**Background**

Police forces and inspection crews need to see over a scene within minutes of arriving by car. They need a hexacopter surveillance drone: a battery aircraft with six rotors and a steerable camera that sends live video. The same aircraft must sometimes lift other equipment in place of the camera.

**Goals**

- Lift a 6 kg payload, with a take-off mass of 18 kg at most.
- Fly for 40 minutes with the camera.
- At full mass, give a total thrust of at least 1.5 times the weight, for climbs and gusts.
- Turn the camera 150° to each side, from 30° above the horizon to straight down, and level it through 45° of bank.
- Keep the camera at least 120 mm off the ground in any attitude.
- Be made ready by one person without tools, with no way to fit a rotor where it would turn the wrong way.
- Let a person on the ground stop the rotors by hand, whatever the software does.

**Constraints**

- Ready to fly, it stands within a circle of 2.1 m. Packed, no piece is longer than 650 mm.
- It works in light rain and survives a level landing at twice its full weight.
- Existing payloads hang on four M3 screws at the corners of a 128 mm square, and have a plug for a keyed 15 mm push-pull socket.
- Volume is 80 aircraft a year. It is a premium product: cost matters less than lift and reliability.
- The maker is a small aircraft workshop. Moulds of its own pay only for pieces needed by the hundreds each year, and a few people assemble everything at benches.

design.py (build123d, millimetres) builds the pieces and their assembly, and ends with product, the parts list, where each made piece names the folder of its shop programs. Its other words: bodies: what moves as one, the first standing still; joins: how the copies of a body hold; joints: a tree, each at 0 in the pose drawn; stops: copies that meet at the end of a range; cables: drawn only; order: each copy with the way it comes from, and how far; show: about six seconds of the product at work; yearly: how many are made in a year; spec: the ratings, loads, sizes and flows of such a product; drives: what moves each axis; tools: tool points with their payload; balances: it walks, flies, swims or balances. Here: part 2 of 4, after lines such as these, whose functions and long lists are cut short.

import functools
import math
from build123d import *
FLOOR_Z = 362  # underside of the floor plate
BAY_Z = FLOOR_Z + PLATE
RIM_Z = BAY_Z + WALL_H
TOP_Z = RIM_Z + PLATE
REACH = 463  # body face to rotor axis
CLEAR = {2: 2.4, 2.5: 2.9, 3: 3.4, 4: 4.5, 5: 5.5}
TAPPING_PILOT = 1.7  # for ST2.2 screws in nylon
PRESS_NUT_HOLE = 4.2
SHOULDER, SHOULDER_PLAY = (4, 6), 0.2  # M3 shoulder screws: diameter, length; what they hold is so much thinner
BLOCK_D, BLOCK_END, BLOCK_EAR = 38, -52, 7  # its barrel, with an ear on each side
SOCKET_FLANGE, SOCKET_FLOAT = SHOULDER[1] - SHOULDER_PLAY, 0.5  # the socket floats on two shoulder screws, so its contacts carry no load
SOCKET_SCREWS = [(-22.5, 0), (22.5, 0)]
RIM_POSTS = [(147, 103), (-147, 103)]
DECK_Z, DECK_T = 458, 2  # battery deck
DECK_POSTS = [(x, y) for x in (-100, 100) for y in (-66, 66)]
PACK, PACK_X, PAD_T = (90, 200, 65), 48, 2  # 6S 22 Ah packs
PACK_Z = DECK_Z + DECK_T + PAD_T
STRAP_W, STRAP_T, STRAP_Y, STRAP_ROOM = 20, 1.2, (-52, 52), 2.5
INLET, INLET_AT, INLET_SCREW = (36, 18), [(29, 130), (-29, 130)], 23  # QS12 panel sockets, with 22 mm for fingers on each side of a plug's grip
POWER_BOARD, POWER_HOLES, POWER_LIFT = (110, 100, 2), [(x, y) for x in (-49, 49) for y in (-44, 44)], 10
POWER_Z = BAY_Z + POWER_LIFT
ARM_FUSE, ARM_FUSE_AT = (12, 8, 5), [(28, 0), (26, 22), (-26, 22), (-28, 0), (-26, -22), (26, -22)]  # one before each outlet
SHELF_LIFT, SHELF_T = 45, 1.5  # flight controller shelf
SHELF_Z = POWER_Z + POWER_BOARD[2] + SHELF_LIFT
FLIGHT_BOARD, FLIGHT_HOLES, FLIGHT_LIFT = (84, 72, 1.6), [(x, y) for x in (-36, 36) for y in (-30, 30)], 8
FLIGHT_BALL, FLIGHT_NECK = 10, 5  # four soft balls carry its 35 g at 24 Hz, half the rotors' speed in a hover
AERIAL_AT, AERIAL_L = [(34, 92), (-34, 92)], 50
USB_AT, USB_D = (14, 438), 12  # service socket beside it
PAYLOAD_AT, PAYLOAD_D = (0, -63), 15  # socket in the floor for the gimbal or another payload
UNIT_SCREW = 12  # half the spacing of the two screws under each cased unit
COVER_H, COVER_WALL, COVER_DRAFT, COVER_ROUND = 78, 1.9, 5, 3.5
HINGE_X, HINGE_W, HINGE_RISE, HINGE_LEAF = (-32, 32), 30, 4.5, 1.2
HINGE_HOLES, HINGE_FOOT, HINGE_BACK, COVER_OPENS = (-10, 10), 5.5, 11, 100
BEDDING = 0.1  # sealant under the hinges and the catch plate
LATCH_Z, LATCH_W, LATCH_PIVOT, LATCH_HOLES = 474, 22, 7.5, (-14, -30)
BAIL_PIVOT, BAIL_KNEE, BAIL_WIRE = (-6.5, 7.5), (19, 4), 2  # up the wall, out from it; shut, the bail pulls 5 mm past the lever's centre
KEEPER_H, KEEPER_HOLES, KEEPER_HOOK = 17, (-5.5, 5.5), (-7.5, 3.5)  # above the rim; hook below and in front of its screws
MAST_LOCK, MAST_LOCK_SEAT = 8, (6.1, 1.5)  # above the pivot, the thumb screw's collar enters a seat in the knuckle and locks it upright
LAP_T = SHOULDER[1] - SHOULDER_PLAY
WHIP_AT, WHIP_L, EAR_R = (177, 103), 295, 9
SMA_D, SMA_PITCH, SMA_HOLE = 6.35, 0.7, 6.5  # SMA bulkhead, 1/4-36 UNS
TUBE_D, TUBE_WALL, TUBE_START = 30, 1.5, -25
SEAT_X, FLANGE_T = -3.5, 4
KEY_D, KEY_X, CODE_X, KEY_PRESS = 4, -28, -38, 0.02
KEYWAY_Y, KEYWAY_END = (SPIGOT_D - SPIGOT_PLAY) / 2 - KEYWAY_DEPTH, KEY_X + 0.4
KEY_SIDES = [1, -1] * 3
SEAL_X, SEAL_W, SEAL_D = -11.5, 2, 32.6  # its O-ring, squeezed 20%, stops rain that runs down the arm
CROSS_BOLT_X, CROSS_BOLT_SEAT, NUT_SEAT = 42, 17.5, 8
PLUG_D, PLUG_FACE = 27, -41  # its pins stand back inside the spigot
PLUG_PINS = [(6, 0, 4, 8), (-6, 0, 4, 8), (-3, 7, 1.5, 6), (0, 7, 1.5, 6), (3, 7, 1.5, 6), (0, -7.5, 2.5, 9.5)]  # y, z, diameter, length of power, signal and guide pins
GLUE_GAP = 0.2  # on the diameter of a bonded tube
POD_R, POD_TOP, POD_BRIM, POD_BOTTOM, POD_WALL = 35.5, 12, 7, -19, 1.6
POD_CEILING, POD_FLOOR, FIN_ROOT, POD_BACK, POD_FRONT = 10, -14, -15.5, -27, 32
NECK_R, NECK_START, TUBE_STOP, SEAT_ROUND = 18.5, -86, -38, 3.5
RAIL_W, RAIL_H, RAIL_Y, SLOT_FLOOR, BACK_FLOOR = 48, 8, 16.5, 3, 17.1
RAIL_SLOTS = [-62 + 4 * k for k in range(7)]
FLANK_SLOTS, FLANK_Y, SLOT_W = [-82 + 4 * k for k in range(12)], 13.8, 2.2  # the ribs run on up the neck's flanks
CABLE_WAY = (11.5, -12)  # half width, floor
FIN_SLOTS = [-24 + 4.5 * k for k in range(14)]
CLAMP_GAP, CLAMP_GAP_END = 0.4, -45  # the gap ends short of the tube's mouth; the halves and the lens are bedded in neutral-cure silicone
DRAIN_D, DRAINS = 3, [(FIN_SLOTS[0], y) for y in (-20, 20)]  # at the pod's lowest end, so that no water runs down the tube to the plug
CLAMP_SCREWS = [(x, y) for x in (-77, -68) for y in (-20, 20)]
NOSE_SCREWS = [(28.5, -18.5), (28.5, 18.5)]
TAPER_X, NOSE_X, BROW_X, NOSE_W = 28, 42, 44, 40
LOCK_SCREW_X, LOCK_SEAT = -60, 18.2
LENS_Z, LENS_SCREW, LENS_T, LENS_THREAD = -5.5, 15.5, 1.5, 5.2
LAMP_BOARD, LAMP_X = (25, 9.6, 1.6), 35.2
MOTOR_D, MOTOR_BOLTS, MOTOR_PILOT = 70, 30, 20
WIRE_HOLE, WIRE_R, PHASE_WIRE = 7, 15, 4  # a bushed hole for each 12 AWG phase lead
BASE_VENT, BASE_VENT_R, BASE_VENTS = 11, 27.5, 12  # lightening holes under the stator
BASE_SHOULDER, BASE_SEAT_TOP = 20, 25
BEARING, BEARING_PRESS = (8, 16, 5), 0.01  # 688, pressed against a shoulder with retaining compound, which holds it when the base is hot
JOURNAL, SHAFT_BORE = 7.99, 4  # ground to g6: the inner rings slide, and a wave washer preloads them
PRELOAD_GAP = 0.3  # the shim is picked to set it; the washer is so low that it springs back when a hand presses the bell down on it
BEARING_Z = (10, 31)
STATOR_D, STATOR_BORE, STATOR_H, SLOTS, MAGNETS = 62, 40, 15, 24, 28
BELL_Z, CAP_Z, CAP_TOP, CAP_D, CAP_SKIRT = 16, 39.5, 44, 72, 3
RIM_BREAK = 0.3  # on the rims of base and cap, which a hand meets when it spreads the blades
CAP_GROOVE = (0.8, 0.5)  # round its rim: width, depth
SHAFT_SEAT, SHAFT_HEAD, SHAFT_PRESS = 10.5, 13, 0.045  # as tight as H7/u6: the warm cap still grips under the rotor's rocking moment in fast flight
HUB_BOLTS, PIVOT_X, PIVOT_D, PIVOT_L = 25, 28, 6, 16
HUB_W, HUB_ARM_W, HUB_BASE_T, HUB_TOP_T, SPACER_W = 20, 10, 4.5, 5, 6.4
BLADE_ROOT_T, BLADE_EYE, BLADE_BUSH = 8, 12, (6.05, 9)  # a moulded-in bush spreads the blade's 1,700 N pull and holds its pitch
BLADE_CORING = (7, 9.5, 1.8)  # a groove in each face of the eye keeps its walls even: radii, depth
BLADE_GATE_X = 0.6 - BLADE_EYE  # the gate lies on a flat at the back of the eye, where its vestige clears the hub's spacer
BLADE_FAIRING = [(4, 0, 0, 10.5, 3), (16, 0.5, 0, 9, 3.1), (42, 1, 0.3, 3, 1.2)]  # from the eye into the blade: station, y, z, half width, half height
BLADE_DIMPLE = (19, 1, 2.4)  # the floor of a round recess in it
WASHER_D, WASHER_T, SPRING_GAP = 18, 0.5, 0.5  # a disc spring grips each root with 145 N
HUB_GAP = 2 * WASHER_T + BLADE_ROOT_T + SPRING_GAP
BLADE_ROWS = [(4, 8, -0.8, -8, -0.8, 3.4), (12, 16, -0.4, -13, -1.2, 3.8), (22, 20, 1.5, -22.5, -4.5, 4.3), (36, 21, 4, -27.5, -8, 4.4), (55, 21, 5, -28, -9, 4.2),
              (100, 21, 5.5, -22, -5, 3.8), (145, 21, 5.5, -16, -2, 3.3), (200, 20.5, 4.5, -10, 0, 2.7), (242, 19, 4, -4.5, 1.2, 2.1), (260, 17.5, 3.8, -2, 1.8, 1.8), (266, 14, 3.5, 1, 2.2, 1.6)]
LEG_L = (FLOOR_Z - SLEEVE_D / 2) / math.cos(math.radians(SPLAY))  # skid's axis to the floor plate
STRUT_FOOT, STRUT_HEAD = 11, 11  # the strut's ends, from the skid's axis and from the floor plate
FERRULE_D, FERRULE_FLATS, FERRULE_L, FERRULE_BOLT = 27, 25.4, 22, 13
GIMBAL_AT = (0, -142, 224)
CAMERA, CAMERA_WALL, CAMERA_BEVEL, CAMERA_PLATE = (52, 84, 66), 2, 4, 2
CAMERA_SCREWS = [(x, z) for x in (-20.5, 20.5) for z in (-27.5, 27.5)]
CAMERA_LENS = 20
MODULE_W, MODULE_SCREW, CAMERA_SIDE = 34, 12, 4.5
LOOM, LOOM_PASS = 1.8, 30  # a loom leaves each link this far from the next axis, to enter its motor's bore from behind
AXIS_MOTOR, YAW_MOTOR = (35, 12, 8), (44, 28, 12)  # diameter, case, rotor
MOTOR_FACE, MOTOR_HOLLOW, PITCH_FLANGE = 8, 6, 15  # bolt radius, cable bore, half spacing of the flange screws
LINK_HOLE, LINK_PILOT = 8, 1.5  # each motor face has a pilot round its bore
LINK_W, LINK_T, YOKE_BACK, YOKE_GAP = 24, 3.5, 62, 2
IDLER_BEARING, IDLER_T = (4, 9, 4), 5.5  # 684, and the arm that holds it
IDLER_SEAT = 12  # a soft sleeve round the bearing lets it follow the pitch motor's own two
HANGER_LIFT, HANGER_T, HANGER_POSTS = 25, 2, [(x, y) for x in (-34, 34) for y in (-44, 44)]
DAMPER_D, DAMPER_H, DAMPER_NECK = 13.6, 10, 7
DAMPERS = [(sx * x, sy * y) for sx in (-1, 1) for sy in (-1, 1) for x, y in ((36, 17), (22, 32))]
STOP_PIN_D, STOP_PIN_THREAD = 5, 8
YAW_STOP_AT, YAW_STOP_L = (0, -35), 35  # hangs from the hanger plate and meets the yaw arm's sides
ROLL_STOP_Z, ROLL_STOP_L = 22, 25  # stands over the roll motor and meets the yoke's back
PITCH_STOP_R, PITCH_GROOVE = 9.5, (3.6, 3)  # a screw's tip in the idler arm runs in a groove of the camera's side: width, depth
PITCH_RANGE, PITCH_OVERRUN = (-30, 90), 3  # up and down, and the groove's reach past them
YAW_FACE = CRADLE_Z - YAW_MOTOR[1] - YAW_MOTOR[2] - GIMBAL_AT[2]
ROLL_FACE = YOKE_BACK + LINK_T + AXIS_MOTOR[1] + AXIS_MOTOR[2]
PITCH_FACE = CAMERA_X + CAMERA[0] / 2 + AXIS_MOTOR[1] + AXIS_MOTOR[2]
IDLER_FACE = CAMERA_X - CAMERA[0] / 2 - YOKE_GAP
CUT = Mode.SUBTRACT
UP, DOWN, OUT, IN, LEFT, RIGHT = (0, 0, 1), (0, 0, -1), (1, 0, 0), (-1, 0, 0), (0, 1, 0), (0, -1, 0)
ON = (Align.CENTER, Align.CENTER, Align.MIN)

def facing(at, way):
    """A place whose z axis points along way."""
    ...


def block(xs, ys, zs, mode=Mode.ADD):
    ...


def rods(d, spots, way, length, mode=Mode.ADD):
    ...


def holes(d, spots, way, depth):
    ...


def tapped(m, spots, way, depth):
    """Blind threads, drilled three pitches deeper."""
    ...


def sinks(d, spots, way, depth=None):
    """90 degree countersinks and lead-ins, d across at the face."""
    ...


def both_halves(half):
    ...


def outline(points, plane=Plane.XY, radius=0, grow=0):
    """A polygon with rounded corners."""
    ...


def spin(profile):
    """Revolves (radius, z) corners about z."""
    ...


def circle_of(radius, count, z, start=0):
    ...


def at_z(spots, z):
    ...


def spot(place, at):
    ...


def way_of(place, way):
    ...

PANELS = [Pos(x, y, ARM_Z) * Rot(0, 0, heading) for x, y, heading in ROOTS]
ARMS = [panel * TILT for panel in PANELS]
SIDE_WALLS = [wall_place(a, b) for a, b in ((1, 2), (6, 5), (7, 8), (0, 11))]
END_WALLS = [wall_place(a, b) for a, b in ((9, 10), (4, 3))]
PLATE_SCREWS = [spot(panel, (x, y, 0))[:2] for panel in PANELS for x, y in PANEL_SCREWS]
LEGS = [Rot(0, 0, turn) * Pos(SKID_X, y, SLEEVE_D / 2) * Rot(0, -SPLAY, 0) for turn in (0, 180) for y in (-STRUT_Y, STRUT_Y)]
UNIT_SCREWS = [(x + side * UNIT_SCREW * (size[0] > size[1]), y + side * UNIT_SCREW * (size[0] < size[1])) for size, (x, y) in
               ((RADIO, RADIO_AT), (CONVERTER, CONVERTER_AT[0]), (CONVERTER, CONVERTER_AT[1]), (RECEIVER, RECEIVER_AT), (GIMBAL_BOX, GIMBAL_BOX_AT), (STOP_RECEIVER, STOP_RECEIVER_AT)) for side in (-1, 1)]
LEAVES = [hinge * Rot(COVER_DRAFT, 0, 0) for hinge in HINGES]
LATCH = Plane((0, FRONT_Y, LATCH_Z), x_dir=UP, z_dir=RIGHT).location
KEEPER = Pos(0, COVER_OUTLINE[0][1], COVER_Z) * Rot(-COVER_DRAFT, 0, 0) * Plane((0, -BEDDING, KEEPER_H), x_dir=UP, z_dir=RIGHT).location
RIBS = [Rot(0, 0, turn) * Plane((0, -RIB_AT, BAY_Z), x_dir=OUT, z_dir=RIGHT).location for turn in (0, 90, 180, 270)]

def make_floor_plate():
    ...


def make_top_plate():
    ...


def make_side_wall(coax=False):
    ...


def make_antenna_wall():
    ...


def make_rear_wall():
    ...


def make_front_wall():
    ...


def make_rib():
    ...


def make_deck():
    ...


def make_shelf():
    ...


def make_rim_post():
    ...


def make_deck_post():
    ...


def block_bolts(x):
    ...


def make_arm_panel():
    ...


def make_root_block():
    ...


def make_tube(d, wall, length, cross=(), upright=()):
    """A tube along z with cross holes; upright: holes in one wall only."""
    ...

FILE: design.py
TUBE_L = REACH + TUBE_STOP - SEAT_ROUND - TUBE_START
TUBE_CROSS, TUBE_LOCK = CROSS_BOLT_X - TUBE_START, REACH + LOCK_SCREW_X - TUBE_START


def make_arm_tube():
    return make_tube(TUBE_D, TUBE_WALL, TUBE_L, cross=[TUBE_CROSS], upright=[TUBE_LOCK])


WIRE_AT = [at[:2] for at in circle_of(WIRE_R, 4, 0, 45)[:3]]


def pod_plan(back, nose):
    """The controller's housing seen from above: as wide as the clamp's rails, and narrower at the lamp."""
    side = [(back, RAIL_W / 2), (TAPER_X, RAIL_W / 2), (nose, NOSE_W / 2)]
    with BuildSketch() as plan:
        add(outline([*side, *[(x, -y) for x, y in reversed(side)]]))
        fillet(plan.vertices().group_by(Axis.X)[-1], 2.5)
    return plan.sketch


def pod_room():
    half, front = RAIL_W / 2 - POD_WALL, NOSE_SCREWS[0][0] - 3.6
    side = [(POD_BACK, half), (front, half), (front, 14), (POD_FRONT, 14)]
    return outline([*side, *[(x, -y) for x, y in reversed(side)]], radius=3.2)


def neck_slots(side):
    """The slots between the neck's ribs: up its flanks, through its rails and over its back. Each has two ends on its floor, a width, and its highest point."""
    out, flank = RAIL_W / 2 + SLOT_W, math.sqrt(NECK_R ** 2 - FLANK_Y ** 2)
    sides = [((x, edge * out, side * floor), (x, edge * (y + SLOT_W / 2), side * floor), SLOT_W, (x, 0, side * roof))
             for xs, y, floor, roof in ((FLANK_SLOTS, FLANK_Y, RAIL_H, flank), (RAIL_SLOTS, RAIL_Y, SLOT_FLOOR, RAIL_H)) for x in xs for edge in (-1, 1)]
    return sides + [((x, -NECK_R / 2, side * BACK_FLOOR), (x, NECK_R / 2, side * BACK_FLOOR), SLOT_W, (x, 0, side * NECK_R)) for x in RAIL_SLOTS[-3 if side > 0 else 0:-1]]


def pod_neck(side):
    """Half of the ribbed clamp for the tube; side is 1 above the split and -1 below."""
    with BuildPart() as neck:
        rods(2 * NECK_R, [(NECK_START, 0, 0)], OUT, POD_BACK + 0.5 - NECK_START)
        extrude(outline([(NECK_START, -RAIL_W / 2), (-20, -RAIL_W / 2), (-20, RAIL_W / 2), (NECK_START, RAIL_W / 2)], radius=3), side * RAIL_H)
        split(bisect_by=Plane.XY, keep=Keep.TOP if side > 0 else Keep.BOTTOM)
        for start, end, width, _ in neck_slots(side):
            with BuildSketch(Plane.XY.offset(start[2])):
                with Locations((start[0], (start[1] + end[1]) / 2)):
                    SlotCenterToCenter(abs(end[1] - start[1]), width, rotation=90)
            extrude(amount=side * NECK_R, mode=CUT)
    return neck.part


def tube_seat():
    with BuildSketch() as seat:
        with Locations((NECK_START, 0)):
            Rectangle(TUBE_STOP - NECK_START, TUBE_D / 2, align=Align.MIN)
        fillet(seat.vertices().group_by(Axis.X)[-1].sort_by(Axis.Y)[-1], SEAT_ROUND)
    revolve(seat.sketch, Axis.X, mode=CUT)
    way = [(TUBE_STOP - 4, CABLE_WAY[0]), (POD_BACK + 4, CABLE_WAY[0])]
    extrude(outline([*way, *[(x, -y) for x, y in reversed(way)]], Plane.XY.offset(CABLE_WAY[1]), 3.2), POD_CEILING - CABLE_WAY[1], mode=CUT)


def make_pod_top():
    with BuildPart() as pod:
        extrude(pod_plan(-TAPER_X + 4, BROW_X + 2), POD_TOP)
        Cylinder(BROW_X, POD_TOP, align=ON, mode=Mode.INTERSECT)  # the brow over the lamp curves round the motor
        rods(2 * POD_R, [(0, 0, POD_BRIM)], UP, POD_TOP - POD_BRIM)
        revolve(outline([(POD_R + 1, POD_TOP), (BROW_X + 1, POD_TOP - 5), (BROW_X + 1, POD_TOP)], Plane.XZ), Axis.Z, mode=CUT)
        add(pod_neck(1))
        holes(2 * POD_R + 2, [(0, 0, POD_TOP)], UP, NECK_R)
        extrude(pod_room(), POD_CEILING, mode=CUT)
        with BuildSketch(Plane.XY.offset(POD_BRIM)) as hollows:  # under the brim
            Circle(POD_R - POD_WALL)
            Rectangle(2 * POD_R, RAIL_W + 1, mode=CUT)
            fillet(hollows.vertices(), 2.2)
        extrude(amount=POD_CEILING - POD_BRIM, mode=CUT)
        extrude(outline([(POD_FRONT - 8, -9), (NOSE_X - 2, -9), (NOSE_X - 2, 9), (POD_FRONT - 8, 9)], radius=3.2), POD_BRIM, mode=CUT)  # and in the brow
        tube_seat()
        holes(MOTOR_PILOT, [(0, 0, 0)], UP, POD_TOP)
        sinks(MOTOR_PILOT + 0.8, [(0, 0, POD_TOP)], DOWN)
        holes(CLEAR[4], circle_of(MOTOR_BOLTS / 2, 4, 0), UP, POD_TOP)
        holes(WIRE_HOLE, at_z(WIRE_AT, 0), UP, POD_TOP)
        holes(CLEAR[3], at_z(CLAMP_SCREWS, 0), UP, RAIL_H)
        tapped(3, at_z(NOSE_SCREWS, 0), UP, 6)
        holes(3, [(LOCK_SCREW_X, 0, NECK_R)], DOWN, 5)
        holes(6, [(LOCK_SCREW_X, 0, LOCK_SEAT)], UP, 2)
    return pod.part


def make_pod_bottom():
    with BuildPart() as pod:
        extrude(pod_plan(-POD_R, NOSE_X), POD_BOTTOM)
        extrude(outline([(NOSE_X - 6, POD_BOTTOM), (NOSE_X + 1, POD_BOTTOM + 7), (NOSE_X + 1, POD_BOTTOM)], Plane.XZ), POD_R, both=True, mode=CUT)
        extrude(outline([(-POD_R - 0.5, -2), (POD_BACK + 0.5, POD_BOTTOM), (-POD_R - 0.5, POD_BOTTOM)], Plane.XZ), POD_R, both=True, mode=CUT)
        add(pod_neck(-1))
        for x in FIN_SLOTS:
            block((x - 1.6, x + 1.6), (-POD_R - 1, POD_R + 1), (POD_BOTTOM, FIN_ROOT), CUT)
        extrude(pod_room(), POD_FLOOR, mode=CUT)
        holes(DRAIN_D, at_z(DRAINS, POD_FLOOR), DOWN, POD_FLOOR - FIN_ROOT)
        tube_seat()
        block((NECK_START, CLAMP_GAP_END), (-RAIL_W, RAIL_W), (-CLAMP_GAP, 0), CUT)
        block((POD_FRONT - 2, NOSE_X), (-11, 11), (LENS_Z - 4.5, 0), CUT)  # lamp window
        with BuildSketch():
            with Locations((LAMP_X + LAMP_BOARD[2] / 2, 0)):
                SlotCenterToCenter(LAMP_BOARD[0] + 0.2, LAMP_BOARD[2] + 0.5, rotation=90)
        extrude(amount=-LAMP_BOARD[1] - 0.4, mode=CUT)
        holes(3, at_z(CLAMP_SCREWS, 0), DOWN, RAIL_H)
        holes(CLEAR[3], at_z(NOSE_SCREWS, 0), DOWN, -POD_BOTTOM)
        holes(7, at_z(NOSE_SCREWS, FIN_ROOT), DOWN, 5)
        tapped(2, [(NOSE_X, side * LENS_SCREW, LENS_Z) for side in (-1, 1)], IN, LENS_THREAD)
    return pod.part


def make_lamp_lens():
    """Lies on z = 0 and shines along z."""
    with BuildPart() as lens:
        with BuildSketch():
            RectangleRounded(2 * LENS_SCREW + 6, 10.6, 2)
        extrude(amount=LENS_T)
        with BuildSketch(Plane.XY.offset(LENS_T)):
            RectangleRounded(23, 10, 2)
        extrude(amount=2.2, taper=8)
        with BuildSketch():
            RectangleRounded(20, 7, 1)
        extrude(amount=2.2, taper=8, mode=CUT)
        holes(CLEAR[2], [(side * LENS_SCREW, 0, 0) for side in (-1, 1)], UP, LENS_T)
    return lens.part


def make_board(size, mounts=(), hole=3.2, radius=3):
    with BuildPart() as board:
        with BuildSketch():
            RectangleRounded(size[0], size[1], radius)
        extrude(amount=size[2])
        if mounts:
            holes(hole, at_z(mounts, 0), UP, size[2])
    return board.part


def make_lamp_board():
    return make_board(LAMP_BOARD, radius=1)


def make_power_board():
    return make_board(POWER_BOARD, POWER_HOLES)


def make_flight_board():
    return make_board(FLIGHT_BOARD, FLIGHT_HOLES, FLIGHT_NECK)


# ---- Motor ----
TOWER_TOP = BEARING_Z[1] + BEARING[2]
BASE_OUTSIDE = [(MOTOR_PILOT / 2 - 0.43, POD_TOP - 2), (MOTOR_PILOT / 2 - 0.03, POD_TOP - 1.6), (MOTOR_PILOT / 2 - 0.03, POD_TOP),
                (MOTOR_D / 2 - RIM_BREAK, POD_TOP), (MOTOR_D / 2, POD_TOP + RIM_BREAK), (MOTOR_D / 2, BELL_Z - 1.5 - RIM_BREAK), (MOTOR_D / 2 - RIM_BREAK, BELL_Z - 1.5),
                (STATOR_BORE / 2 + 1, BELL_Z - 1.5), (STATOR_BORE / 2 + 1, BASE_SHOULDER), (STATOR_BORE / 2 - 0.03, BASE_SHOULDER), (STATOR_BORE / 2 - 0.03, BASE_SEAT_TOP - 0.5),
                (STATOR_BORE / 2 - 0.53, BASE_SEAT_TOP), (10, BASE_SEAT_TOP), (10, TOWER_TOP)]
BEARING_SEAT = (BEARING[1] - BEARING_PRESS) / 2
BASE_INSIDE = [(BEARING_SEAT + 0.4, TOWER_TOP), (BEARING_SEAT, TOWER_TOP - 0.4), (BEARING_SEAT, BEARING_Z[1]), (7, BEARING_Z[1]),
               (7, BEARING_Z[0] + BEARING[2]), (BEARING_SEAT, BEARING_Z[0] + BEARING[2]), (BEARING_SEAT, POD_TOP - 1.6), (BEARING_SEAT + 0.4, POD_TOP - 2)]
CAP_OUTSIDE = [(CAP_D / 2 - RIM_BREAK, CAP_Z - CAP_SKIRT), (CAP_D / 2, CAP_Z - CAP_SKIRT + RIM_BREAK), (CAP_D / 2, CAP_Z + 1.2), (CAP_D / 2 - 1, CAP_Z + 2), (18, CAP_TOP)]
CAP_INSIDE = [(SHAFT_SEAT / 2, CAP_TOP), (SHAFT_SEAT / 2, CAP_Z), (MOTOR_D / 2 - 0.17, CAP_Z), (MOTOR_D / 2 - 0.17, CAP_Z - CAP_SKIRT + 0.3), (MOTOR_D / 2 + 0.13, CAP_Z - CAP_SKIRT)]
SHIM_T, CLIP_GROOVE = 0.3, (6, 0.75)  # DIN 6799 groove: diameter, width
CLIP_Z = BEARING_Z[0] - SHIM_T - CLIP_GROOVE[1]
SHAFT_END = CLIP_Z - 1.75
SHAFT_SHOULDER = TOWER_TOP + PRELOAD_GAP
SHAFT_PROFILE = [(JOURNAL / 2 - 0.4, SHAFT_END), (JOURNAL / 2, SHAFT_END + 0.4), (JOURNAL / 2, SHAFT_SHOULDER), ((SHAFT_SEAT - 0.3) / 2, SHAFT_SHOULDER),
                 ((SHAFT_SEAT - 0.3) / 2, CAP_Z - 1), ((SHAFT_SEAT + SHAFT_PRESS) / 2, CAP_Z - 0.4),
                 ((SHAFT_SEAT + SHAFT_PRESS) / 2, CAP_TOP), (SHAFT_HEAD / 2 - 0.03, CAP_TOP), (SHAFT_HEAD / 2 - 0.03, CAP_TOP + 1.6), (SHAFT_HEAD / 2 - 0.43, CAP_TOP + 2)]


def make_motor_base():
    with BuildPart() as base:
        spin([*BASE_OUTSIDE, *BASE_INSIDE])
        holes(4, circle_of(MOTOR_BOLTS / 2, 4, POD_TOP), UP, BASE_SEAT_TOP - POD_TOP)
        holes(WIRE_HOLE, circle_of(WIRE_R, 4, POD_TOP, 45), UP, BASE_SEAT_TOP - POD_TOP)
        holes(BASE_VENT, circle_of(BASE_VENT_R, BASE_VENTS, POD_TOP), UP, BELL_Z - POD_TOP)
    return base.part


def make_bell_cap():
    with BuildPart() as cap:
        spin([*CAP_OUTSIDE, *CAP_INSIDE])
        root, top = CAP_D / 2 - CAP_GROOVE[1], CAP_Z + CAP_GROOVE[0] / 2
        revolve(outline([(root, top - CAP_GROOVE[0]), (CAP_D, top - CAP_GROOVE[0]), (CAP_D, top), (root, top)], Plane.XZ), Axis.Z, mode=CUT)
        holes(3, circle_of(HUB_BOLTS / 2, 4, CAP_Z), UP, CAP_TOP - CAP_Z)
    return cap.part


def make_motor_shaft():
    with BuildPart() as shaft:
        spin([(SHAFT_BORE / 2, SHAFT_END), *SHAFT_PROFILE, (SHAFT_BORE / 2, CAP_TOP + 2)])
        root, top = CLIP_GROOVE[0] / 2, CLIP_Z + CLIP_GROOVE[1]
        revolve(outline([(root, CLIP_Z), (BEARING[0], CLIP_Z), (BEARING[0], top), (root, top)], Plane.XZ), Axis.Z, mode=CUT)
    return shaft.part


# ---- Propeller ----
def hub_cross(z, length, width, arm):
    with BuildSketch(Plane.XY.offset(z)) as cross:
        SlotCenterToCenter(length, width)
        SlotCenterToCenter(HUB_BOLTS, arm, rotation=90)
        fillet([v for v in cross.vertices() if abs(abs(v.X) - arm / 2) < 0.01 and abs(abs(v.Y) - width / 2) < 0.01], 2.2)
    return cross.sketch


PIN_DEPTH = (PIVOT_L - HUB_GAP) / 2 + 0.1
PIVOT_SPOTS = [(-PIVOT_X, 0), (PIVOT_X, 0)]


def make_hub_base():
    with BuildPart() as hub:
        extrude(hub_cross(0, 2 * PIVOT_X, HUB_W, HUB_ARM_W), HUB_BASE_T)
        extrude(hub_cross(HUB_BASE_T, HUB_BOLTS, SPACER_W, SPACER_W), HUB_GAP)  # spacer between the blades, and their stop
        holes(SHAFT_HEAD, [(0, 0, 0)], UP, 2.5)
        sinks(SHAFT_HEAD + 0.8, [(0, 0, 0)], UP, 1)
        holes(CLEAR[3], circle_of(HUB_BOLTS / 2, 4, 0), UP, HUB_BASE_T + HUB_GAP)
        holes(PIVOT_D + 0.05, at_z(PIVOT_SPOTS, HUB_BASE_T), DOWN, PIN_DEPTH)
    return hub.part


def make_hub_clamp():
    with BuildPart() as hub:
        extrude(hub_cross(0, 2 * PIVOT_X, HUB_W, HUB_ARM_W + 2), 2.8)
        extrude(hub_cross(2.8, 2 * PIVOT_X, 11, HUB_ARM_W - 1), HUB_TOP_T - 2.8)
        holes(CLEAR[3], circle_of(HUB_BOLTS / 2, 4, 0), UP, HUB_TOP_T)
        holes(6, circle_of(HUB_BOLTS / 2, 4, HUB_TOP_T), DOWN, 2)
        holes(7, [(0, 0, HUB_TOP_T)], DOWN, 0.6)
        holes(PIVOT_D + 0.05, at_z(PIVOT_SPOTS, 0), UP, PIN_DEPTH)
    return hub.part


def blade_rows(count=28):
    """Sections on smooth curves through the given ones, closer at root and tip."""
    rates = [[(v - u) / (b[0] - a[0]) for u, v in zip(a, b)] for a, b in zip(BLADE_ROWS, BLADE_ROWS[1:])]
    slopes = [rates[0], *([2 * p * q / (p + q) if p * q > 0 else 0 for p, q in zip(a, b)] for a, b in zip(rates, rates[1:])), rates[-1]]
    first, last, rows = BLADE_ROWS[0][0], BLADE_ROWS[-1][0], []
    for i in range(count):
        f = i / (count - 1)
        x = first + (last - first) * (f - 0.12 * math.sin(2 * math.pi * f))
        k = max(j for j in range(len(rates)) if BLADE_ROWS[j][0] <= x + 1e-6)
        h = BLADE_ROWS[k + 1][0] - BLADE_ROWS[k][0]
        t = (x - BLADE_ROWS[k][0]) / h
        rows.append([(1 + 2 * t) * (1 - t) ** 2 * a + t * (1 - t) ** 2 * h * p + t * t * (3 - 2 * t) * b + t * t * (t - 1) * h * q
                     for a, b, p, q in zip(BLADE_ROWS[k], BLADE_ROWS[k + 1], slopes[k], slopes[k + 1])])
    return rows


def aerofoil(x, nose_y, nose_z, tail_y, tail_z, thickness):
    """A cambered section with 0.9 mm edges."""
    edge = 0.45
    shape = [(0, 0), (0.04, 0.46), (0.14, 0.84), (0.32, 1), (0.55, 0.84), (0.8, 0.43), (1, 0)]
    upper, lower = ([Vector(x, nose_y + (tail_y - nose_y) * f, nose_z + (tail_z - nose_z) * f + side * (edge + share * (thickness - 2 * edge) * t)) for f, t in shape]
                    for side, share in ((1, 0.85), (-1, 0.15)))
    steps = [f ** 0.8 for f, _ in shape]
    return Face(Wire([Edge.make_spline(upper, parameters=steps), Edge.make_line(upper[-1], lower[-1]), Edge.make_spline(lower, parameters=steps), Edge.make_line(lower[0], upper[0])]))


@functools.cache
def make_blade_ccw():
    top, parting = BLADE_ROOT_T / 2, BLADE_ROWS[0][2]
    with BuildPart() as blade:
        loft([aerofoil(*row) for row in blade_rows()])
        spin([(0, -top), (BLADE_EYE - 0.1, -top), (BLADE_EYE, parting), (BLADE_EYE - 0.1, top), (0, top)])
        flat = [(-BLADE_EYE - 1, -top), (BLADE_GATE_X + 0.1, -top), (BLADE_GATE_X, parting), (BLADE_GATE_X + 0.1, top), (-BLADE_EYE - 1, top)]
        extrude(outline(flat, Plane.XZ), BLADE_EYE, both=True, mode=CUT)
        for x, y, z, wide, high in BLADE_FAIRING:
            with BuildSketch(Plane.YZ.offset(x)):
                with Locations((y, z)):
                    Ellipse(wide, high)
        loft(ruled=True)
        inner, outer, depth = BLADE_CORING
        for side in (-1, 1):
            revolve(outline([(inner, side * top), (inner + 0.2, side * (top - depth)), (outer - 0.2, side * (top - depth)), (outer, side * top)], Plane.XZ), Axis.Z, mode=CUT)
        holes(5, [BLADE_DIMPLE], UP, top)
        holes(BLADE_BUSH[1], [(0, 0, -top)], UP, BLADE_ROOT_T)
    return blade.part


def make_blade_cw():
    with BuildPart() as blade:
        add(mirror(make_blade_ccw(), Plane.XZ, mode=Mode.PRIVATE))
    return blade.part


def make_blade_bush():
    return make_turned([(d / 2, z * BLADE_ROOT_T / 2) for d, z in ((BLADE_BUSH[0], -1), (BLADE_BUSH[1], -1), (BLADE_BUSH[1], 1), (BLADE_BUSH[0], 1))])


# ---- Gimbal ----
def face_bolts(place):
    return [spot(place, at) for at in circle_of(MOTOR_FACE, 4, 0, 45)]


YAW_SEAT, ROLL_SEAT = facing((0, 0, YAW_FACE), DOWN), facing((0, ROLL_FACE, 0), LEFT)
YOKE_SEAT, PITCH_SEAT = facing((0, YOKE_BACK + LINK_T, 0), RIGHT), facing((PITCH_FACE, 0, 0), OUT)
YAW_PASS, YOKE_PASS = Pos(0, 0, LOOM_PASS) * ROLL_SEAT, Pos(0, LOOM_PASS, 0) * PITCH_SEAT
ROLL_STOP_AT, PITCH_STOP_AT = (0, ROLL_FACE, ROLL_STOP_Z), (IDLER_FACE - IDLER_T, PITCH_STOP_R, 0)


def motor_seat(place):
    """Four screws and the pilot's seat, through a link."""
    holes(CLEAR[2.5], face_bolts(place), way_of(place, UP), LINK_T)
    holes(LINK_HOLE, [place.position], way_of(place, UP), LINK_T)


def make_hanger_plate():
    with BuildPart() as plate:
        extrude(outline(both_halves([(40, -51), (49, -30), (49, 30), (40, 51)]), radius=5), HANGER_T)
        holes(YAW_MOTOR[0] + 8, [(0, 0, 0)], UP, HANGER_T)
        holes(DAMPER_NECK, at_z(DAMPERS, 0), UP, HANGER_T)
        holes(CLEAR[3], at_z([*HANGER_POSTS, YAW_STOP_AT], 0), UP, HANGER_T)
    return plate.part


def make_cradle_plate():
    with BuildPart() as plate:
        extrude(outline(both_halves([(25, -39), (43, -20), (43, 20), (25, 39)]), radius=5), HANGER_T)
        holes(DAMPER_NECK, at_z(DAMPERS, 0), UP, HANGER_T)
        holes(CLEAR[2.5], face_bolts(Pos(0, 0, 0)), UP, HANGER_T)
        holes(LINK_HOLE, [(0, 0, 0)], UP, HANGER_T)
    return plate.part


def make_yaw_arm():
    half, bend = LINK_W / 2, 34
    with BuildPart() as arm:
        with BuildSketch(Plane.YZ) as side:
            add(outline([(-half, YAW_FACE), (ROLL_FACE + LINK_T, YAW_FACE), (ROLL_FACE + LINK_T, -half), (ROLL_FACE, -half), (ROLL_FACE, YAW_FACE - LINK_T), (-half, YAW_FACE - LINK_T)]))
            for y, radius in ((ROLL_FACE + LINK_T, bend + LINK_T), (ROLL_FACE, bend)):
                fillet([v for v in side.vertices() if abs(v.X - y) < 0.01 and v.Y > YAW_FACE - LINK_T - 0.01], radius)
        extrude(amount=half, both=True)
        motor_seat(YAW_SEAT)
        motor_seat(ROLL_SEAT)
        holes(LINK_HOLE, [YAW_PASS.position], LEFT, LINK_T)
        holes(CLEAR[3], [ROLL_STOP_AT], LEFT, LINK_T)
    return arm.part


def make_roll_yoke():
    half, corner = LINK_W / 2, 14
    inside = [(PITCH_FACE, -half), (PITCH_FACE, YOKE_BACK - corner), (PITCH_FACE - corner, YOKE_BACK), (IDLER_FACE + corner / 2, YOKE_BACK), (IDLER_FACE, YOKE_BACK - corner / 2), (IDLER_FACE, -half)]
    shift = LINK_T * math.tan(math.pi / 8)
    outside = [(x + dx, y + dy) for (x, y), (dx, dy) in zip(inside, ((LINK_T, 0), (LINK_T, shift), (shift, LINK_T), (-shift, LINK_T), (-IDLER_T, shift + LINK_T - IDLER_T), (-IDLER_T, 0)))]
    with BuildPart() as yoke:
        with BuildSketch() as plan:
            add(outline([*inside, *outside[::-1]]))
            fillet([v for v in plan.vertices() if v.Y > 0], 5.5)
        extrude(amount=half, both=True)
        motor_seat(YOKE_SEAT)
        motor_seat(PITCH_SEAT)
        holes(LINK_HOLE, [YOKE_PASS.position], OUT, LINK_T)
        holes(IDLER_SEAT - 2, [(IDLER_FACE, 0, 0)], IN, IDLER_T)
        holes(IDLER_SEAT, [(IDLER_FACE - IDLER_T, 0, 0)], OUT, IDLER_BEARING[2])
        holes(3, [PITCH_STOP_AT], OUT, IDLER_T)
    return yoke.part


def camera_section(y):
    w, h = CAMERA[0] / 2, CAMERA[2] / 2
    return outline(both_halves([(w - CAMERA_BEVEL, -h), (w, CAMERA_BEVEL - h), (w, h - CAMERA_BEVEL), (w - CAMERA_BEVEL, h)]), Plane.XZ.offset(-y), radius=1)


def camera_room(y):
    w, h = CAMERA[0] / 2 - CAMERA_SIDE, CAMERA[2] / 2 - CAMERA_WALL
    return outline(both_halves([(w - 5.5, -h), (w - 4, 6 - h), (w, 7.5 - h), (w, h - 7.5), (w - 4, h - 6), (w - 5.5, h)]), Plane.XZ.offset(-y), radius=1.5)


PITCH_SCREWS = [(CAMERA[0] / 2, y, z) for y in (-PITCH_FLANGE, PITCH_FLANGE) for z in (-PITCH_FLANGE, PITCH_FLANGE)]

def make_camera_case():
    end = CAMERA[1] / 2
    with BuildPart() as case:
        extrude(camera_section(0), end, both=True)
        extrude(camera_room(0), end, both=True, mode=CUT)
        for side in (-1, 1):
            holes(TAPPING_PILOT, [(x, side * end, z) for x, z in CAMERA_SCREWS], (0, -side, 0), 9)
        holes(TAPPING_PILOT, PITCH_SCREWS, IN, CAMERA_SIDE)
        holes(LINK_HOLE + 0.2, [(CAMERA[0] / 2, 0, 0)], IN, CAMERA_SIDE)
        holes(IDLER_BEARING[0] + GLUE_GAP, [(-CAMERA[0] / 2, 0, 0)], OUT, CAMERA_SIDE)  # idler pin
        with BuildSketch(Plane.YZ.offset(-CAMERA[0] / 2)):  # the pitch stop's groove
            SlotArc(Edge.make_circle(PITCH_STOP_R, start_angle=-PITCH_RANGE[1] - PITCH_OVERRUN, end_angle=PITCH_OVERRUN - PITCH_RANGE[0]), PITCH_GROOVE[0])
        extrude(amount=PITCH_GROOVE[1], mode=CUT)
    return case.part


def make_camera_plate(side):
    with BuildPart() as plate:
        extrude(camera_section(side * CAMERA[1] / 2), -side * CAMERA_PLATE)
        face = side * (CAMERA[1] / 2 + CAMERA_PLATE)
        holes(CLEAR[2], [(x, face, z) for x, z in CAMERA_SCREWS], (0, -side, 0), CAMERA_PLATE)
        if side < 0:
            holes(CAMERA_LENS + 0.3, [(0, face, 0)], LEFT, CAMERA_PLATE)
        else:
            holes(CLEAR[2.5], [(0, face, z) for z in (-MODULE_SCREW, MODULE_SCREW)], RIGHT, CAMERA_PLATE)
    return plate.part


def make_camera_front():
    return make_camera_plate(-1)


def make_camera_back():
    return make_camera_plate(1)


# ---- Standard parts ----
CAP_HEADS = {2: 3.8, 3: 5.5}
BUTTON_HEADS = {2.5: (4.7, 1.5), 3: (5.7, 1.65), 4: (7.6, 2.2)}
WASHER = (3.2, 7, 0.5)  # ISO 7089 M3


def make_screw(m, length, head, top):
    """head: the (radius, z) corners of its head, from the shank to the top face."""
    with BuildPart() as screw:
        spin([(0, -length), (0.38 * m, -length), (m / 2, 0.12 * m - length), *head, (0, top)])
        with BuildSketch(Plane.XY.offset(top)):
            RegularPolygon(0.33 * m, 6, major_radius=False)
        extrude(amount=-0.35 * m, mode=CUT)
    return screw.part


def make_cap_screw(m, length):
    r = CAP_HEADS[m] / 2
    return make_screw(m, length, [(m / 2, 0), (r, 0), (r, 0.9 * m), (r - 0.1 * m, m)], m)


def make_button_screw(m, length):
    d, k = BUTTON_HEADS[m]
    return make_screw(m, length, [(m / 2, 0), (d / 2, 0), (d / 2, 0.15 * k), (0.42 * d, 0.55 * k), (0.23 * d, k)], k)


def make_sunk_screw(m, length):
    return make_screw(m, length, [(m / 2, -0.62 * m), (1.12 * m, 0)], 0)


def make_shoulder_screw():
    """The shoulder's end lies on z = 0."""
    r, length = SHOULDER[0] / 2, SHOULDER[1]
    return make_screw(3, 7, [(1.5, 0), (r, 0), (r, length), (3.5, length), (3.5, length + 2.7), (3.2, length + 3)], length + 3)


def make_tapping_screw(length):
    return make_screw(2.2, length, [(1.1, 0), (2, 0), (2, 0.8), (1.3, 1.6)], 1.6)


def make_hexagon(flats, height, bore):
    with BuildPart() as nut:
        with BuildSketch():
            RegularPolygon(flats / 2, 6, major_radius=False)
            Circle(bore / 2, mode=CUT)
        extrude(amount=height)
    return nut.part


def make_turned(profile):
    with BuildPart() as part:
        spin(profile)
    return part.part


def make_ring(bore, outside, height):
    return make_turned([(bore / 2, 0), (outside / 2, 0), (outside / 2, height), (bore / 2, height)])


def make_lock_nut():
    with BuildPart() as nut:
        add(make_hexagon(5.5, 2.4, 3))
        spin([(1.5, 2.4), (2.6, 2.4), (2.2, 4), (1.5, 4)])
    return nut.part


def make_press_nut():
    shank = (PRESS_NUT_HOLE + 0.08) / 2
    return make_turned([(1.5, -1.5), (shank, -1.5), (shank, 0), (2.8, 0), (2.8, 1.5), (1.5, 1.5)])


def make_dowel(d, length):
    return make_turned([(0, 0), (0.4 * d, 0), (d / 2, 0.1 * d), (d / 2, length - 0.1 * d), (0.4 * d, length), (0, length)])


def make_e_clip():
    with BuildPart() as clip:
        spin([(3, 0), (6, 0), (6, 0.7), (3, 0.7)])
        block((0, 7), (-2.6, 2.6), (0, 0.7), CUT)
    return clip.part


def make_o_ring():
    with BuildPart() as ring:
        Torus((SEAL_D + 1.5) / 2, 0.75)
    return ring.part


def make_disc_spring():
    """DIN 2093 C 12.5 at its free height, about z = 0."""
    return make_turned([(3.1, 0.05), (6.25, -0.4), (6.25, -0.05), (3.1, 0.4)])


def make_thumb_screw(m, length, head, height, grooves, threaded=None):
    """threaded: the length of thread at the tip of a waisted shank."""
    shank = [(m / 2, threaded - length), (0.38 * m, threaded - length + 0.6), (0.38 * m, 0)] if threaded else [(m / 2, 0)]
    with BuildPart() as screw:
        spin([(0, -length), (0.4 * m, -length), (m / 2, 0.1 * m - length), *shank, (m, 0), (m, height - 0.8 * m), (head / 2, height - 0.8 * m), (head / 2, height - 0.4), (head / 2 - 0.4, height), (0, height)])
        with Locations((0, 0, height)), PolarLocations(head / 2, grooves):
            Box(0.7, 0.7, 2 * m, rotation=(0, 0, 45), mode=CUT)  # straight knurl
    return screw.part


def make_shelf_standoff():
    with BuildPart() as standoff:
        with BuildSketch():
            RegularPolygon(2.75, 6, major_radius=False)
        extrude(amount=SHELF_LIFT)
        rods(3, [(0, 0, 0)], DOWN, 6)
        holes(3, [(0, 0, SHELF_LIFT)], DOWN, 7)
    return standoff.part


def make_stop_pin(length):
    """A round standoff, tapped M3 at both ends."""
    with BuildPart() as pin:
        Cylinder(STOP_PIN_D / 2, length, align=ON)
        holes(3, [(0, 0, 0), (0, 0, length - STOP_PIN_THREAD)], UP, STOP_PIN_THREAD)
    return pin.part


def make_grommet(hole, bore, panel):
    return make_turned([(bore / 2, -1.5), (hole / 2 + 1, -1.5), (hole / 2 + 1.5, 0), (hole / 2, 0), (hole / 2, panel), (hole / 2 + 1.5, panel), (hole / 2 + 1, panel + 1.5), (bore / 2, panel + 1.5)])


def make_bush(hole, bore, panel):
    """A rubber sleeve, 0.2 over its hole."""
    return make_turned([(bore / 2, -1), (hole / 2 + 0.8, -1), (hole / 2 + 0.8, 0), (hole / 2 + 0.1, 0), (hole / 2 + 0.1, panel), (bore / 2, panel)])


def make_damper_ball(d, height, neck, upper, lower):
    """A hollow ball between two plates, upper and lower thick; it stands on z = 0."""
    with BuildPart() as ball:
        with Locations((0, 0, height / 2)):
            Sphere(d / 2)
        block((-d, d), (-d, d), (0, height), Mode.INTERSECT)
        rods(neck, [(0, 0, -lower)], UP, lower + height + upper)
        rods(neck + 2, [(0, 0, -lower - 1.2), (0, 0, height + upper)], UP, 1.2)
        holes(neck - 2, [(0, 0, -height)], UP, 3 * height)
        with Locations((0, 0, height / 2)):
            Sphere(d / 2 - 0.8, arc_size1=-45, arc_size2=45, mode=CUT)
    return ball.part


# ---- Bought units ----
def make_stator():
    """24 wound teeth on a ring."""
    with BuildPart() as stator:
        with BuildSketch():
            Circle(STATOR_D / 2)
            Circle(STATOR_BORE / 2, mode=CUT)
            with PolarLocations(STATOR_D / 2 - 3.5, SLOTS, start_angle=180 / SLOTS):
                Rectangle(9, 1.4, mode=CUT)
        extrude(amount=STATOR_H)
        with Locations((0, 0, STATOR_H / 2)), PolarLocations(STATOR_D / 2 - 4.6, SLOTS):
            Box(6, 4.4, STATOR_H + 5)
    return stator.part


def make_magnet_ring():
    """Steel yoke with 28 magnets."""
    yoke = MOTOR_D / 2 - 0.2
    with BuildPart() as ring:
        spin([(yoke - 1.4, BELL_Z), (yoke, BELL_Z), (yoke, CAP_Z), (yoke - 1.4, CAP_Z)])
        with Locations((0, 0, BASE_SHOULDER + STATOR_H / 2)), PolarLocations(STATOR_D / 2 + 1.6, MAGNETS):
            Box(2.2, 5.6, STATOR_H)
    return ring.part


def make_case(size, radius=2):
    with BuildPart() as case:
        with BuildSketch():
            RectangleRounded(size[0], size[1], radius)
        extrude(amount=size[2])
        chamfer(case.faces().sort_by(Axis.Z)[-1].edges(), radius / 2)
    return case.part


def unit_holes(size):
    return [(side * UNIT_SCREW * (size[0] > size[1]), side * UNIT_SCREW * (size[0] < size[1]), 0) for side in (-1, 1)]


def make_unit(size, fins=0):
    """A cased board with two M3 bushes in its underside."""
    with BuildPart() as unit:
        add(make_case(size))
        holes(3, unit_holes(size), UP, 6)
        for k in range(fins):
            x = (k + 0.5 - fins / 2) * 5
            block((x - 1.5, x + 1.5), (-size[1], size[1]), (size[2] - 4, size[2]), CUT)
    return unit.part


def make_pack():
    with BuildPart() as pack:
        with BuildSketch(Plane.XZ):
            with Locations((0, PACK[2] / 2)):
                RectangleRounded(PACK[0], PACK[2], 5)
        extrude(amount=PACK[1] / 2, both=True)
    return pack.part


def make_strap():
    low, high = DECK_Z - PACK_Z, PACK[2]
    with BuildPart() as strap:
        with BuildSketch(Plane.XZ) as loop:
            with Locations((0, (low + high) / 2)):
                Rectangle(PACK[0], high - low)
            fillet(loop.vertices().group_by(Axis.Y)[-1], 5)
            inside = loop.face()
            offset(amount=STRAP_T)
            add(inside, mode=CUT)
        extrude(amount=STRAP_W / 2, both=True)
    return strap.part


INLET_PINS = (8, -8)  # QS12: plus, minus
INLET_BELOW, INLET_ABOVE, PACK_PLUG_TOP = 11, 10, 30


def keyed(z, grow=0):
    """The QS12 outline: two of its corners are cut, so it goes in one way only."""
    return outline([(16, -7), (16, 7), (-12, 7), (-16, 3), (-16, -3), (-12, -7)], Plane.XY.offset(z), grow=grow)


def make_pack_inlet():
    with BuildPart() as inlet:
        with BuildSketch(Plane.XY.offset(-INLET_BELOW)):
            RectangleRounded(*INLET, 2)
        extrude(amount=INLET_BELOW + INLET_ABOVE)
        with BuildSketch():
            SlotCenterToCenter(2 * INLET_SCREW, 9)
        extrude(amount=-4)
        holes(3, [(side * INLET_SCREW, 0, 0) for side in (-1, 1)], DOWN, 4)
        extrude(keyed(0), INLET_ABOVE, mode=CUT)
    return inlet.part


def make_pack_plug():
    with BuildPart() as plug:
        extrude(keyed(0, 0.02), INLET_ABOVE + 1)
        extrude(keyed(INLET_ABOVE + 1, 1), PACK_PLUG_TOP - INLET_ABOVE - 1)
    return plug.part


SOCKET_FACE, SOCKET_BACK = PLUG_FACE - 0.5, BLOCK_END - 8
BUTTON_BACK, USB_BACK, PAYLOAD_BACK, PAYLOAD_OUTLET = 26, 16, 22, (0, -18, 10)


def make_arm_plug():
    with BuildPart() as plug:
        rods(PLUG_D, [(PLUG_FACE, 0, 0)], OUT, TUBE_START - PLUG_FACE)
        for y, z, d, length in PLUG_PINS:
            rods(d, [(PLUG_FACE, y, z)], IN, length - 1.2)
            with Locations(facing((PLUG_FACE - length + 1.2, y, z), IN)):
                Cone(d / 2, d / 4, 1.2, align=ON)
        for side in (-1, 1):
            holes(KEY_D + 0.1, [(CODE_X, side * PLUG_D / 2, 0)], (0, -side, 0), 2.5)
    return plug.part


def make_arm_socket():
    """Its nose reaches into the spigot."""
    with BuildPart() as socket:
        with BuildSketch(Plane.YZ.offset(BLOCK_END)):
            Circle(PLUG_D / 2)
            SlotCenterToCenter(2 * SOCKET_SCREWS[1][0], 9)
        extrude(amount=-SOCKET_FLANGE)
        rods(PLUG_D - 3, [(SOCKET_FACE, 0, 0)], IN, SOCKET_FACE - SOCKET_BACK)
        chamfer(socket.faces().sort_by(Axis.X)[-1].edges(), 1)
        for y, z, d, length in PLUG_PINS:
            holes(d + 0.04, [(SOCKET_FACE, y, z)], IN, length)
            sinks(d + 1.2, [(SOCKET_FACE, y, z)], IN)
        holes(SHOULDER[0] + 2 * SOCKET_FLOAT, [(BLOCK_END, y, z) for y, z in SOCKET_SCREWS], IN, SOCKET_FLANGE)
    return socket.part


def make_panel_barrel(d, back, bore=0, depth=0):
    """A threaded barrel whose head bears on z = 0, with a mouth in its front."""
    mouth = [(bore / 2, 2), (bore / 2, 2 - depth), (0, 2 - depth)] if bore else [(0, 2)]
    return make_turned([(0, -back), (d / 2, -back), (d / 2, 0), (d / 2 + 1, 0), (d / 2 + 1, 1.4), (d / 2 + 0.4, 2), *mouth])


def make_service_socket():
    with BuildPart() as socket:
        add(make_panel_barrel(USB_D, USB_BACK))
        with BuildSketch(Plane.XY.offset(2)):
            SlotOverall(8.34, 2.56)  # USB type C
        extrude(amount=-6.2, mode=CUT)
    return socket.part


def make_payload_plug():
    with BuildPart() as plug:
        rods(PAYLOAD_D - 3 + 0.04, [(0, 0, 2)], DOWN, 9)
        rods(PAYLOAD_D, [(0, 0, 2)], UP, 16)
        rods(10, [(0, 0, PAYLOAD_OUTLET[2])], RIGHT, -PAYLOAD_OUTLET[1])
    return plug.part


def make_stub_aerial():
    return make_turned([(SMA_D / 2, 0), (4.5, 0), (4.5, 10), (4, 11), (3.5, AERIAL_L - 1.5), (2, AERIAL_L), (0, AERIAL_L), (0, 7), (SMA_D / 2, 7)])


def make_hinge_foot():
    """The fixed leaf, with its pin along x."""
    with BuildPart() as leaf:
        block((-HINGE_W / 2, HINGE_W / 2), (-1, HINGE_FOOT + 4.5), (-HINGE_RISE, HINGE_LEAF - HINGE_RISE))
        for x in (-HINGE_W / 2, 5.1):
            rods(4.6, [(x, 0, 0)], OUT, HINGE_W / 2 - 5.1)
            block((x, x + HINGE_W / 2 - 5.1), (-1, 1), (-HINGE_RISE, 0))
        rods(2.4, [(-HINGE_W / 2, 0, 0)], OUT, HINGE_W)
        holes(CLEAR[3], [(x, HINGE_FOOT, -HINGE_RISE) for x in HINGE_HOLES], UP, HINGE_LEAF)
    return leaf.part


def make_hinge_leaf():
    """The leaf on the cover; the lug on its knuckle lands on the fixed leaf."""
    land = HINGE_LEAF - HINGE_RISE
    with BuildPart() as leaf:
        block((-HINGE_W / 2, HINGE_W / 2), (-HINGE_RISE, HINGE_LEAF - HINGE_RISE), (2.8, HINGE_BACK + 4))
        extrude(outline([(-HINGE_RISE, 4), (-HINGE_RISE, 1), (-1, -1), (0, 2.3)], Plane.YZ), 5, both=True)
        extrude(Rot(COVER_OPENS - COVER_DRAFT, 0, 0) * outline([(0, 0), (2.5, land), (7.5, land), (7.5, land + 1.2), (2, 1)], Plane.YZ), 5, both=True)
        rods(4.6, [(-5, 0, 0)], OUT, 10)
        holes(2.5, [(-5, 0, 0)], OUT, 10)
        holes(CLEAR[3], [(x, -HINGE_RISE, HINGE_BACK) for x in HINGE_HOLES], LEFT, HINGE_LEAF)
    return leaf.part


LEVER_W = LATCH_W - 2 * BAIL_WIRE - 1
BAIL_END = spot(LATCH.inverse() * KEEPER, (KEEPER_HOOK[0], 0, KEEPER_HOOK[1]))


def make_latch_base():
    wide = LEVER_W - 2.3
    with BuildPart() as base:
        block((LATCH_HOLES[1] - 5, 3), (-wide / 2, wide / 2), (0, 1))
        with BuildSketch(Plane.XZ):
            with Locations((0, LATCH_PIVOT)):
                Circle(3)
            with Locations((0, LATCH_PIVOT / 2)):
                Rectangle(6, LATCH_PIVOT)
        extrude(amount=wide / 2, both=True)
        block((-4, 4), (1 - wide / 2, wide / 2 - 1), (1, 2 * LATCH_PIVOT), CUT)
        holes(CLEAR[3], [(x, 0, 0) for x in LATCH_HOLES], UP, 1)
        rods(2.5, [(0, -LEVER_W / 2, LATCH_PIVOT)], LEFT, LEVER_W)
    return base.part


def make_latch_lever():
    with BuildPart() as lever:
        with BuildSketch(Plane.XZ):
            for x, z, r in ((0, LATCH_PIVOT, 4), (BAIL_PIVOT[0], 9.2, 3), (-36, 8, 3), (-45, 10.5, 0.6)):
                with Locations((x, z)):
                    Circle(r)
            make_hull()
        extrude(amount=LEVER_W / 2, both=True)
        extrude(outline([(-50, 0), (6, 0), (6, 14), (-3, 14), (-3, 11.1), (-50, 9.9)], Plane.XZ), LEVER_W / 2 - 1, both=True, mode=CUT)
        holes(2.6, [(0, -LATCH_W, LATCH_PIVOT)], LEFT, 2 * LATCH_W)
        holes(BAIL_WIRE + 0.1, [(BAIL_PIVOT[0], -LATCH_W, BAIL_PIVOT[1])], LEFT, 2 * LATCH_W)
    return lever.part


def make_latch_bail():
    y = (LATCH_W - BAIL_WIRE) / 2
    side = [(BAIL_PIVOT[0], LEVER_W / 2 - 3.5, BAIL_PIVOT[1]), (BAIL_PIVOT[0], y, BAIL_PIVOT[1]), (BAIL_KNEE[0], y, BAIL_KNEE[1]), (BAIL_END[0], y - 2, BAIL_END[2])]
    with BuildPart() as bail:
        with BuildLine():
            path = FilletPolyline(*side, *[(x, -y, z) for x, y, z in reversed(side)], radius=1.4)
        with BuildSketch(Plane(side[0], z_dir=LEFT)):
            Circle(BAIL_WIRE / 2)
        sweep(path=path)
    return bail.part


def make_keeper():
    x, z = KEEPER_HOOK
    with BuildPart() as keeper:
        with BuildSketch():
            SlotCenterToCenter(KEEPER_HOLES[1] - KEEPER_HOLES[0], 8, rotation=90)
        extrude(amount=1)
        block((x, 0), (-4.5, 4.5), (0, 1))
        with BuildSketch(Plane.XZ):  # the hook lies round the bail's lower and outer side
            add(outline([(x, 0), (x - 2, 0), (x - 2, z + 2), (x + 0.6, z + 2), (x + 0.6, z + 1), (x - 1, z + 1), (x - 1, 1), (x, 1)]))
        extrude(amount=4.5, both=True)
        holes(CLEAR[3], [(0, y, 0) for y in KEEPER_HOLES], UP, 1)
    return keeper.part


def make_sma_socket():
    with BuildPart() as socket:
        add(Pos(0, 0, -2) * make_hexagon(8, 2, 1))
        rods(SMA_D, [(0, 0, -2)], UP, 13)
        rods(4.5, [(0, 0, -2)], DOWN, 7)
    return socket.part


def make_whip():
    with BuildPart() as whip:
        spin([(SMA_D / 2, 0), (5, 0), (5, 8), (6.5, 9), (6.5, 22), (6, 23), (6, 26), (6.7, 27), (6.5, 150), (4.6, 190), (3.8, WHIP_L - 2), (2.5, WHIP_L), (0, WHIP_L), (0, 7), (SMA_D / 2, 7)])
    return whip.part


def make_motor_half(d, height, flange=False):
    """Case or rotor of a hollow-shaft gimbal motor; its mounting face lies on z = 0."""
    with BuildPart() as half:
        pilot = [(MOTOR_HOLLOW / 2, -LINK_PILOT), (LINK_HOLE / 2 - 0.33, -LINK_PILOT), (LINK_HOLE / 2 - 0.03, 0.3 - LINK_PILOT), (LINK_HOLE / 2 - 0.03, 0)]
        spin([*pilot, (d / 2 - 0.6, 0), (d / 2, 0.6), (d / 2, height - 0.4), (d / 2 - 0.4, height - 0.4), (d / 2 - 0.4, height), (MOTOR_HOLLOW / 2, height)])
        if flange:
            with BuildSketch():
                RectangleRounded(2 * PITCH_FLANGE + 7, 2 * PITCH_FLANGE + 7, 3.5)
                Circle(MOTOR_HOLLOW / 2, mode=CUT)
                with GridLocations(2 * PITCH_FLANGE, 2 * PITCH_FLANGE, 2, 2):
                    Circle(CLEAR[2] / 2, mode=CUT)
            extrude(amount=2)
        else:
            holes(2.5, circle_of(MOTOR_FACE, 4, 0, 45), UP, 5)
    return half.part


LENS_FRONT = -CAMERA[1] / 2 - CAMERA_PLATE - 1.5


def make_camera_module():
    back = CAMERA[1] / 2
    with BuildPart() as module:
        block((-MODULE_W / 2, MODULE_W / 2), (14 - back, back), (-21, 21))
        rods(CAMERA_LENS, [(0, LENS_FRONT, 0)], LEFT, 20)
        holes(CAMERA_LENS - 5, [(0, LENS_FRONT, 0)], LEFT, 2.5)
        holes(2.5, [(0, back, z) for z in (-MODULE_SCREW, MODULE_SCREW)], RIGHT, 5)
    return module.part


def make_camera_glass():
    with BuildPart() as glass:
        rods(CAMERA_LENS - 5, [(0, LENS_FRONT + 0.8, 0)], LEFT, 1.7)
    return glass.part


# ---- Assembly ----
def on(places, spots, way=UP):
    """A place for a screw at each spot of each place; its head looks along way."""
    return [place * facing(at, way) for place in places for at in spots]


HERE = [Location()]
GIMBAL_AXIS = Pos(GIMBAL_AT[0], GIMBAL_AT[1], 0)
LEG_TOPS = [leg * Pos(0, 0, LEG_L) for leg in LEGS]
LEG_BOLTS = [leg * Pos(0, 0, z) for leg in LEGS for z in (STRUT_FOOT + FERRULE_BOLT, LEG_L - STRUT_HEAD - FERRULE_BOLT)]
COVER_SEATS = on(LEAVES, [(x, -HINGE_RISE - BEDDING - COVER_WALL, HINGE_BACK) for x in HINGE_HOLES], RIGHT) + on([KEEPER], [(0, y, -BEDDING - COVER_WALL) for y in KEEPER_HOLES], DOWN)
WASHER_Z = -BLADE_ROOT_T / 2 - WASHER_T
MAST_SCREW = (MAST_LOCK_SEAT[1] - LAP_T, 0, MAST_LOCK)
IDLER = facing((IDLER_FACE - IDLER_T, 0, 0), OUT)
CCW = [k for k in range(12) if k // 2 % 2 == 0]  # blades of the right, rear left and front left rotor
CW = [k for k in range(12) if k not in CCW]

if __name__ == "__main__":
    button6, button8, button10 = (make_button_screw(3, length) for length in (6, 8, 10))
    lock_nut, shoulder_screw = make_lock_nut(), make_shoulder_screw()
    link_screw, plate_screw = make_button_screw(2.5, 8), make_button_screw(2.5, 6)
    axis_case, axis_rotor = make_motor_half(*AXIS_MOTOR[:2]), make_motor_half(AXIS_MOTOR[0], AXIS_MOTOR[2])

    def copies(piece, places):
        return [place * piece for place in places]

    assembly = Compound(children=[
        Pos(0, 0, FLOOR_Z) * make_floor_plate(),  # Floor plate-1
        Pos(0, 0, RIM_Z) * make_top_plate(),  # Top plate-1
        Pos(0, 0, DECK_Z) * make_deck(),  # Battery deck-1
        SIDE_WALLS[0] * make_antenna_wall(),  # Antenna wall-1
        *copies(make_side_wall(), SIDE_WALLS[1:]),  # Side wall
        END_WALLS[0] * make_front_wall(),  # Front wall-1
        END_WALLS[1] * make_rear_wall(),  # Rear wall-1
        *copies(make_rib(), RIBS),  # Rib
        *copies(make_arm_panel(), PANELS),  # Arm panel
        *copies(make_root_block(), ARMS),  # Root block
        *copies(make_sunk_screw(4, 12), on(ARMS, block_bolts(SEAT_X - 0.12), OUT)),  # Block screw
        *[arm * facing((KEY_X, side * (KEYWAY_Y + 0.25), 0), (0, side, 0)) * make_dowel(KEY_D, 10) for arm, side in zip(ARMS, KEY_SIDES)],  # Key pin
        *copies(make_arm_socket(), ARMS),  # Arm socket
        *copies(shoulder_screw, on(ARMS, [(BLOCK_END, y, z) for y, z in SOCKET_SCREWS], IN)),  # Socket screw
        *copies(make_rim_post(), on(HERE, at_z(RIM_POSTS, BAY_Z))),  # Rim post
        *copies(make_deck_post(), on(HERE, at_z(DECK_POSTS, BAY_Z))),  # Deck post
        *copies(button8, on(HERE, at_z([*PLATE_SCREWS, *RIM_POSTS, *DECK_POSTS], FLOOR_Z), DOWN)),  # Floor screw
        *copies(button8, on(HERE, at_z([*PLATE_SCREWS, RIM_POSTS[0]], TOP_Z))),  # Top screw
        *copies(button8, on(HERE, at_z(DECK_POSTS, DECK_Z + DECK_T))),  # Deck screw
        # electronics
        *copies(make_hexagon(5.5, POWER_LIFT, 3), on(HERE, at_z(POWER_HOLES, BAY_Z))),  # Board standoff
        *copies(button6, on(HERE, at_z([*POWER_HOLES, *UNIT_SCREWS], FLOOR_Z), DOWN)),  # Unit screw
        Pos(0, 0, POWER_Z) * make_power_board(),  # Power board-1
        *copies(make_case(ARM_FUSE, 1), [Pos(*at, POWER_Z + POWER_BOARD[2]) for at in ARM_FUSE_AT]),  # Arm fuse
        *copies(make_shelf_standoff(), on(HERE, at_z(POWER_HOLES, SHELF_Z - SHELF_LIFT))),  # Shelf standoff
        Pos(0, 0, SHELF_Z) * make_shelf(),  # Shelf-1
        *copies(button6, on(HERE, at_z(POWER_HOLES, SHELF_Z + SHELF_T))),  # Shelf screw
        *copies(make_damper_ball(FLIGHT_BALL, FLIGHT_LIFT, FLIGHT_NECK, FLIGHT_BOARD[2], SHELF_T), on(HERE, at_z(FLIGHT_HOLES, SHELF_Z + SHELF_T))),  # Board damper
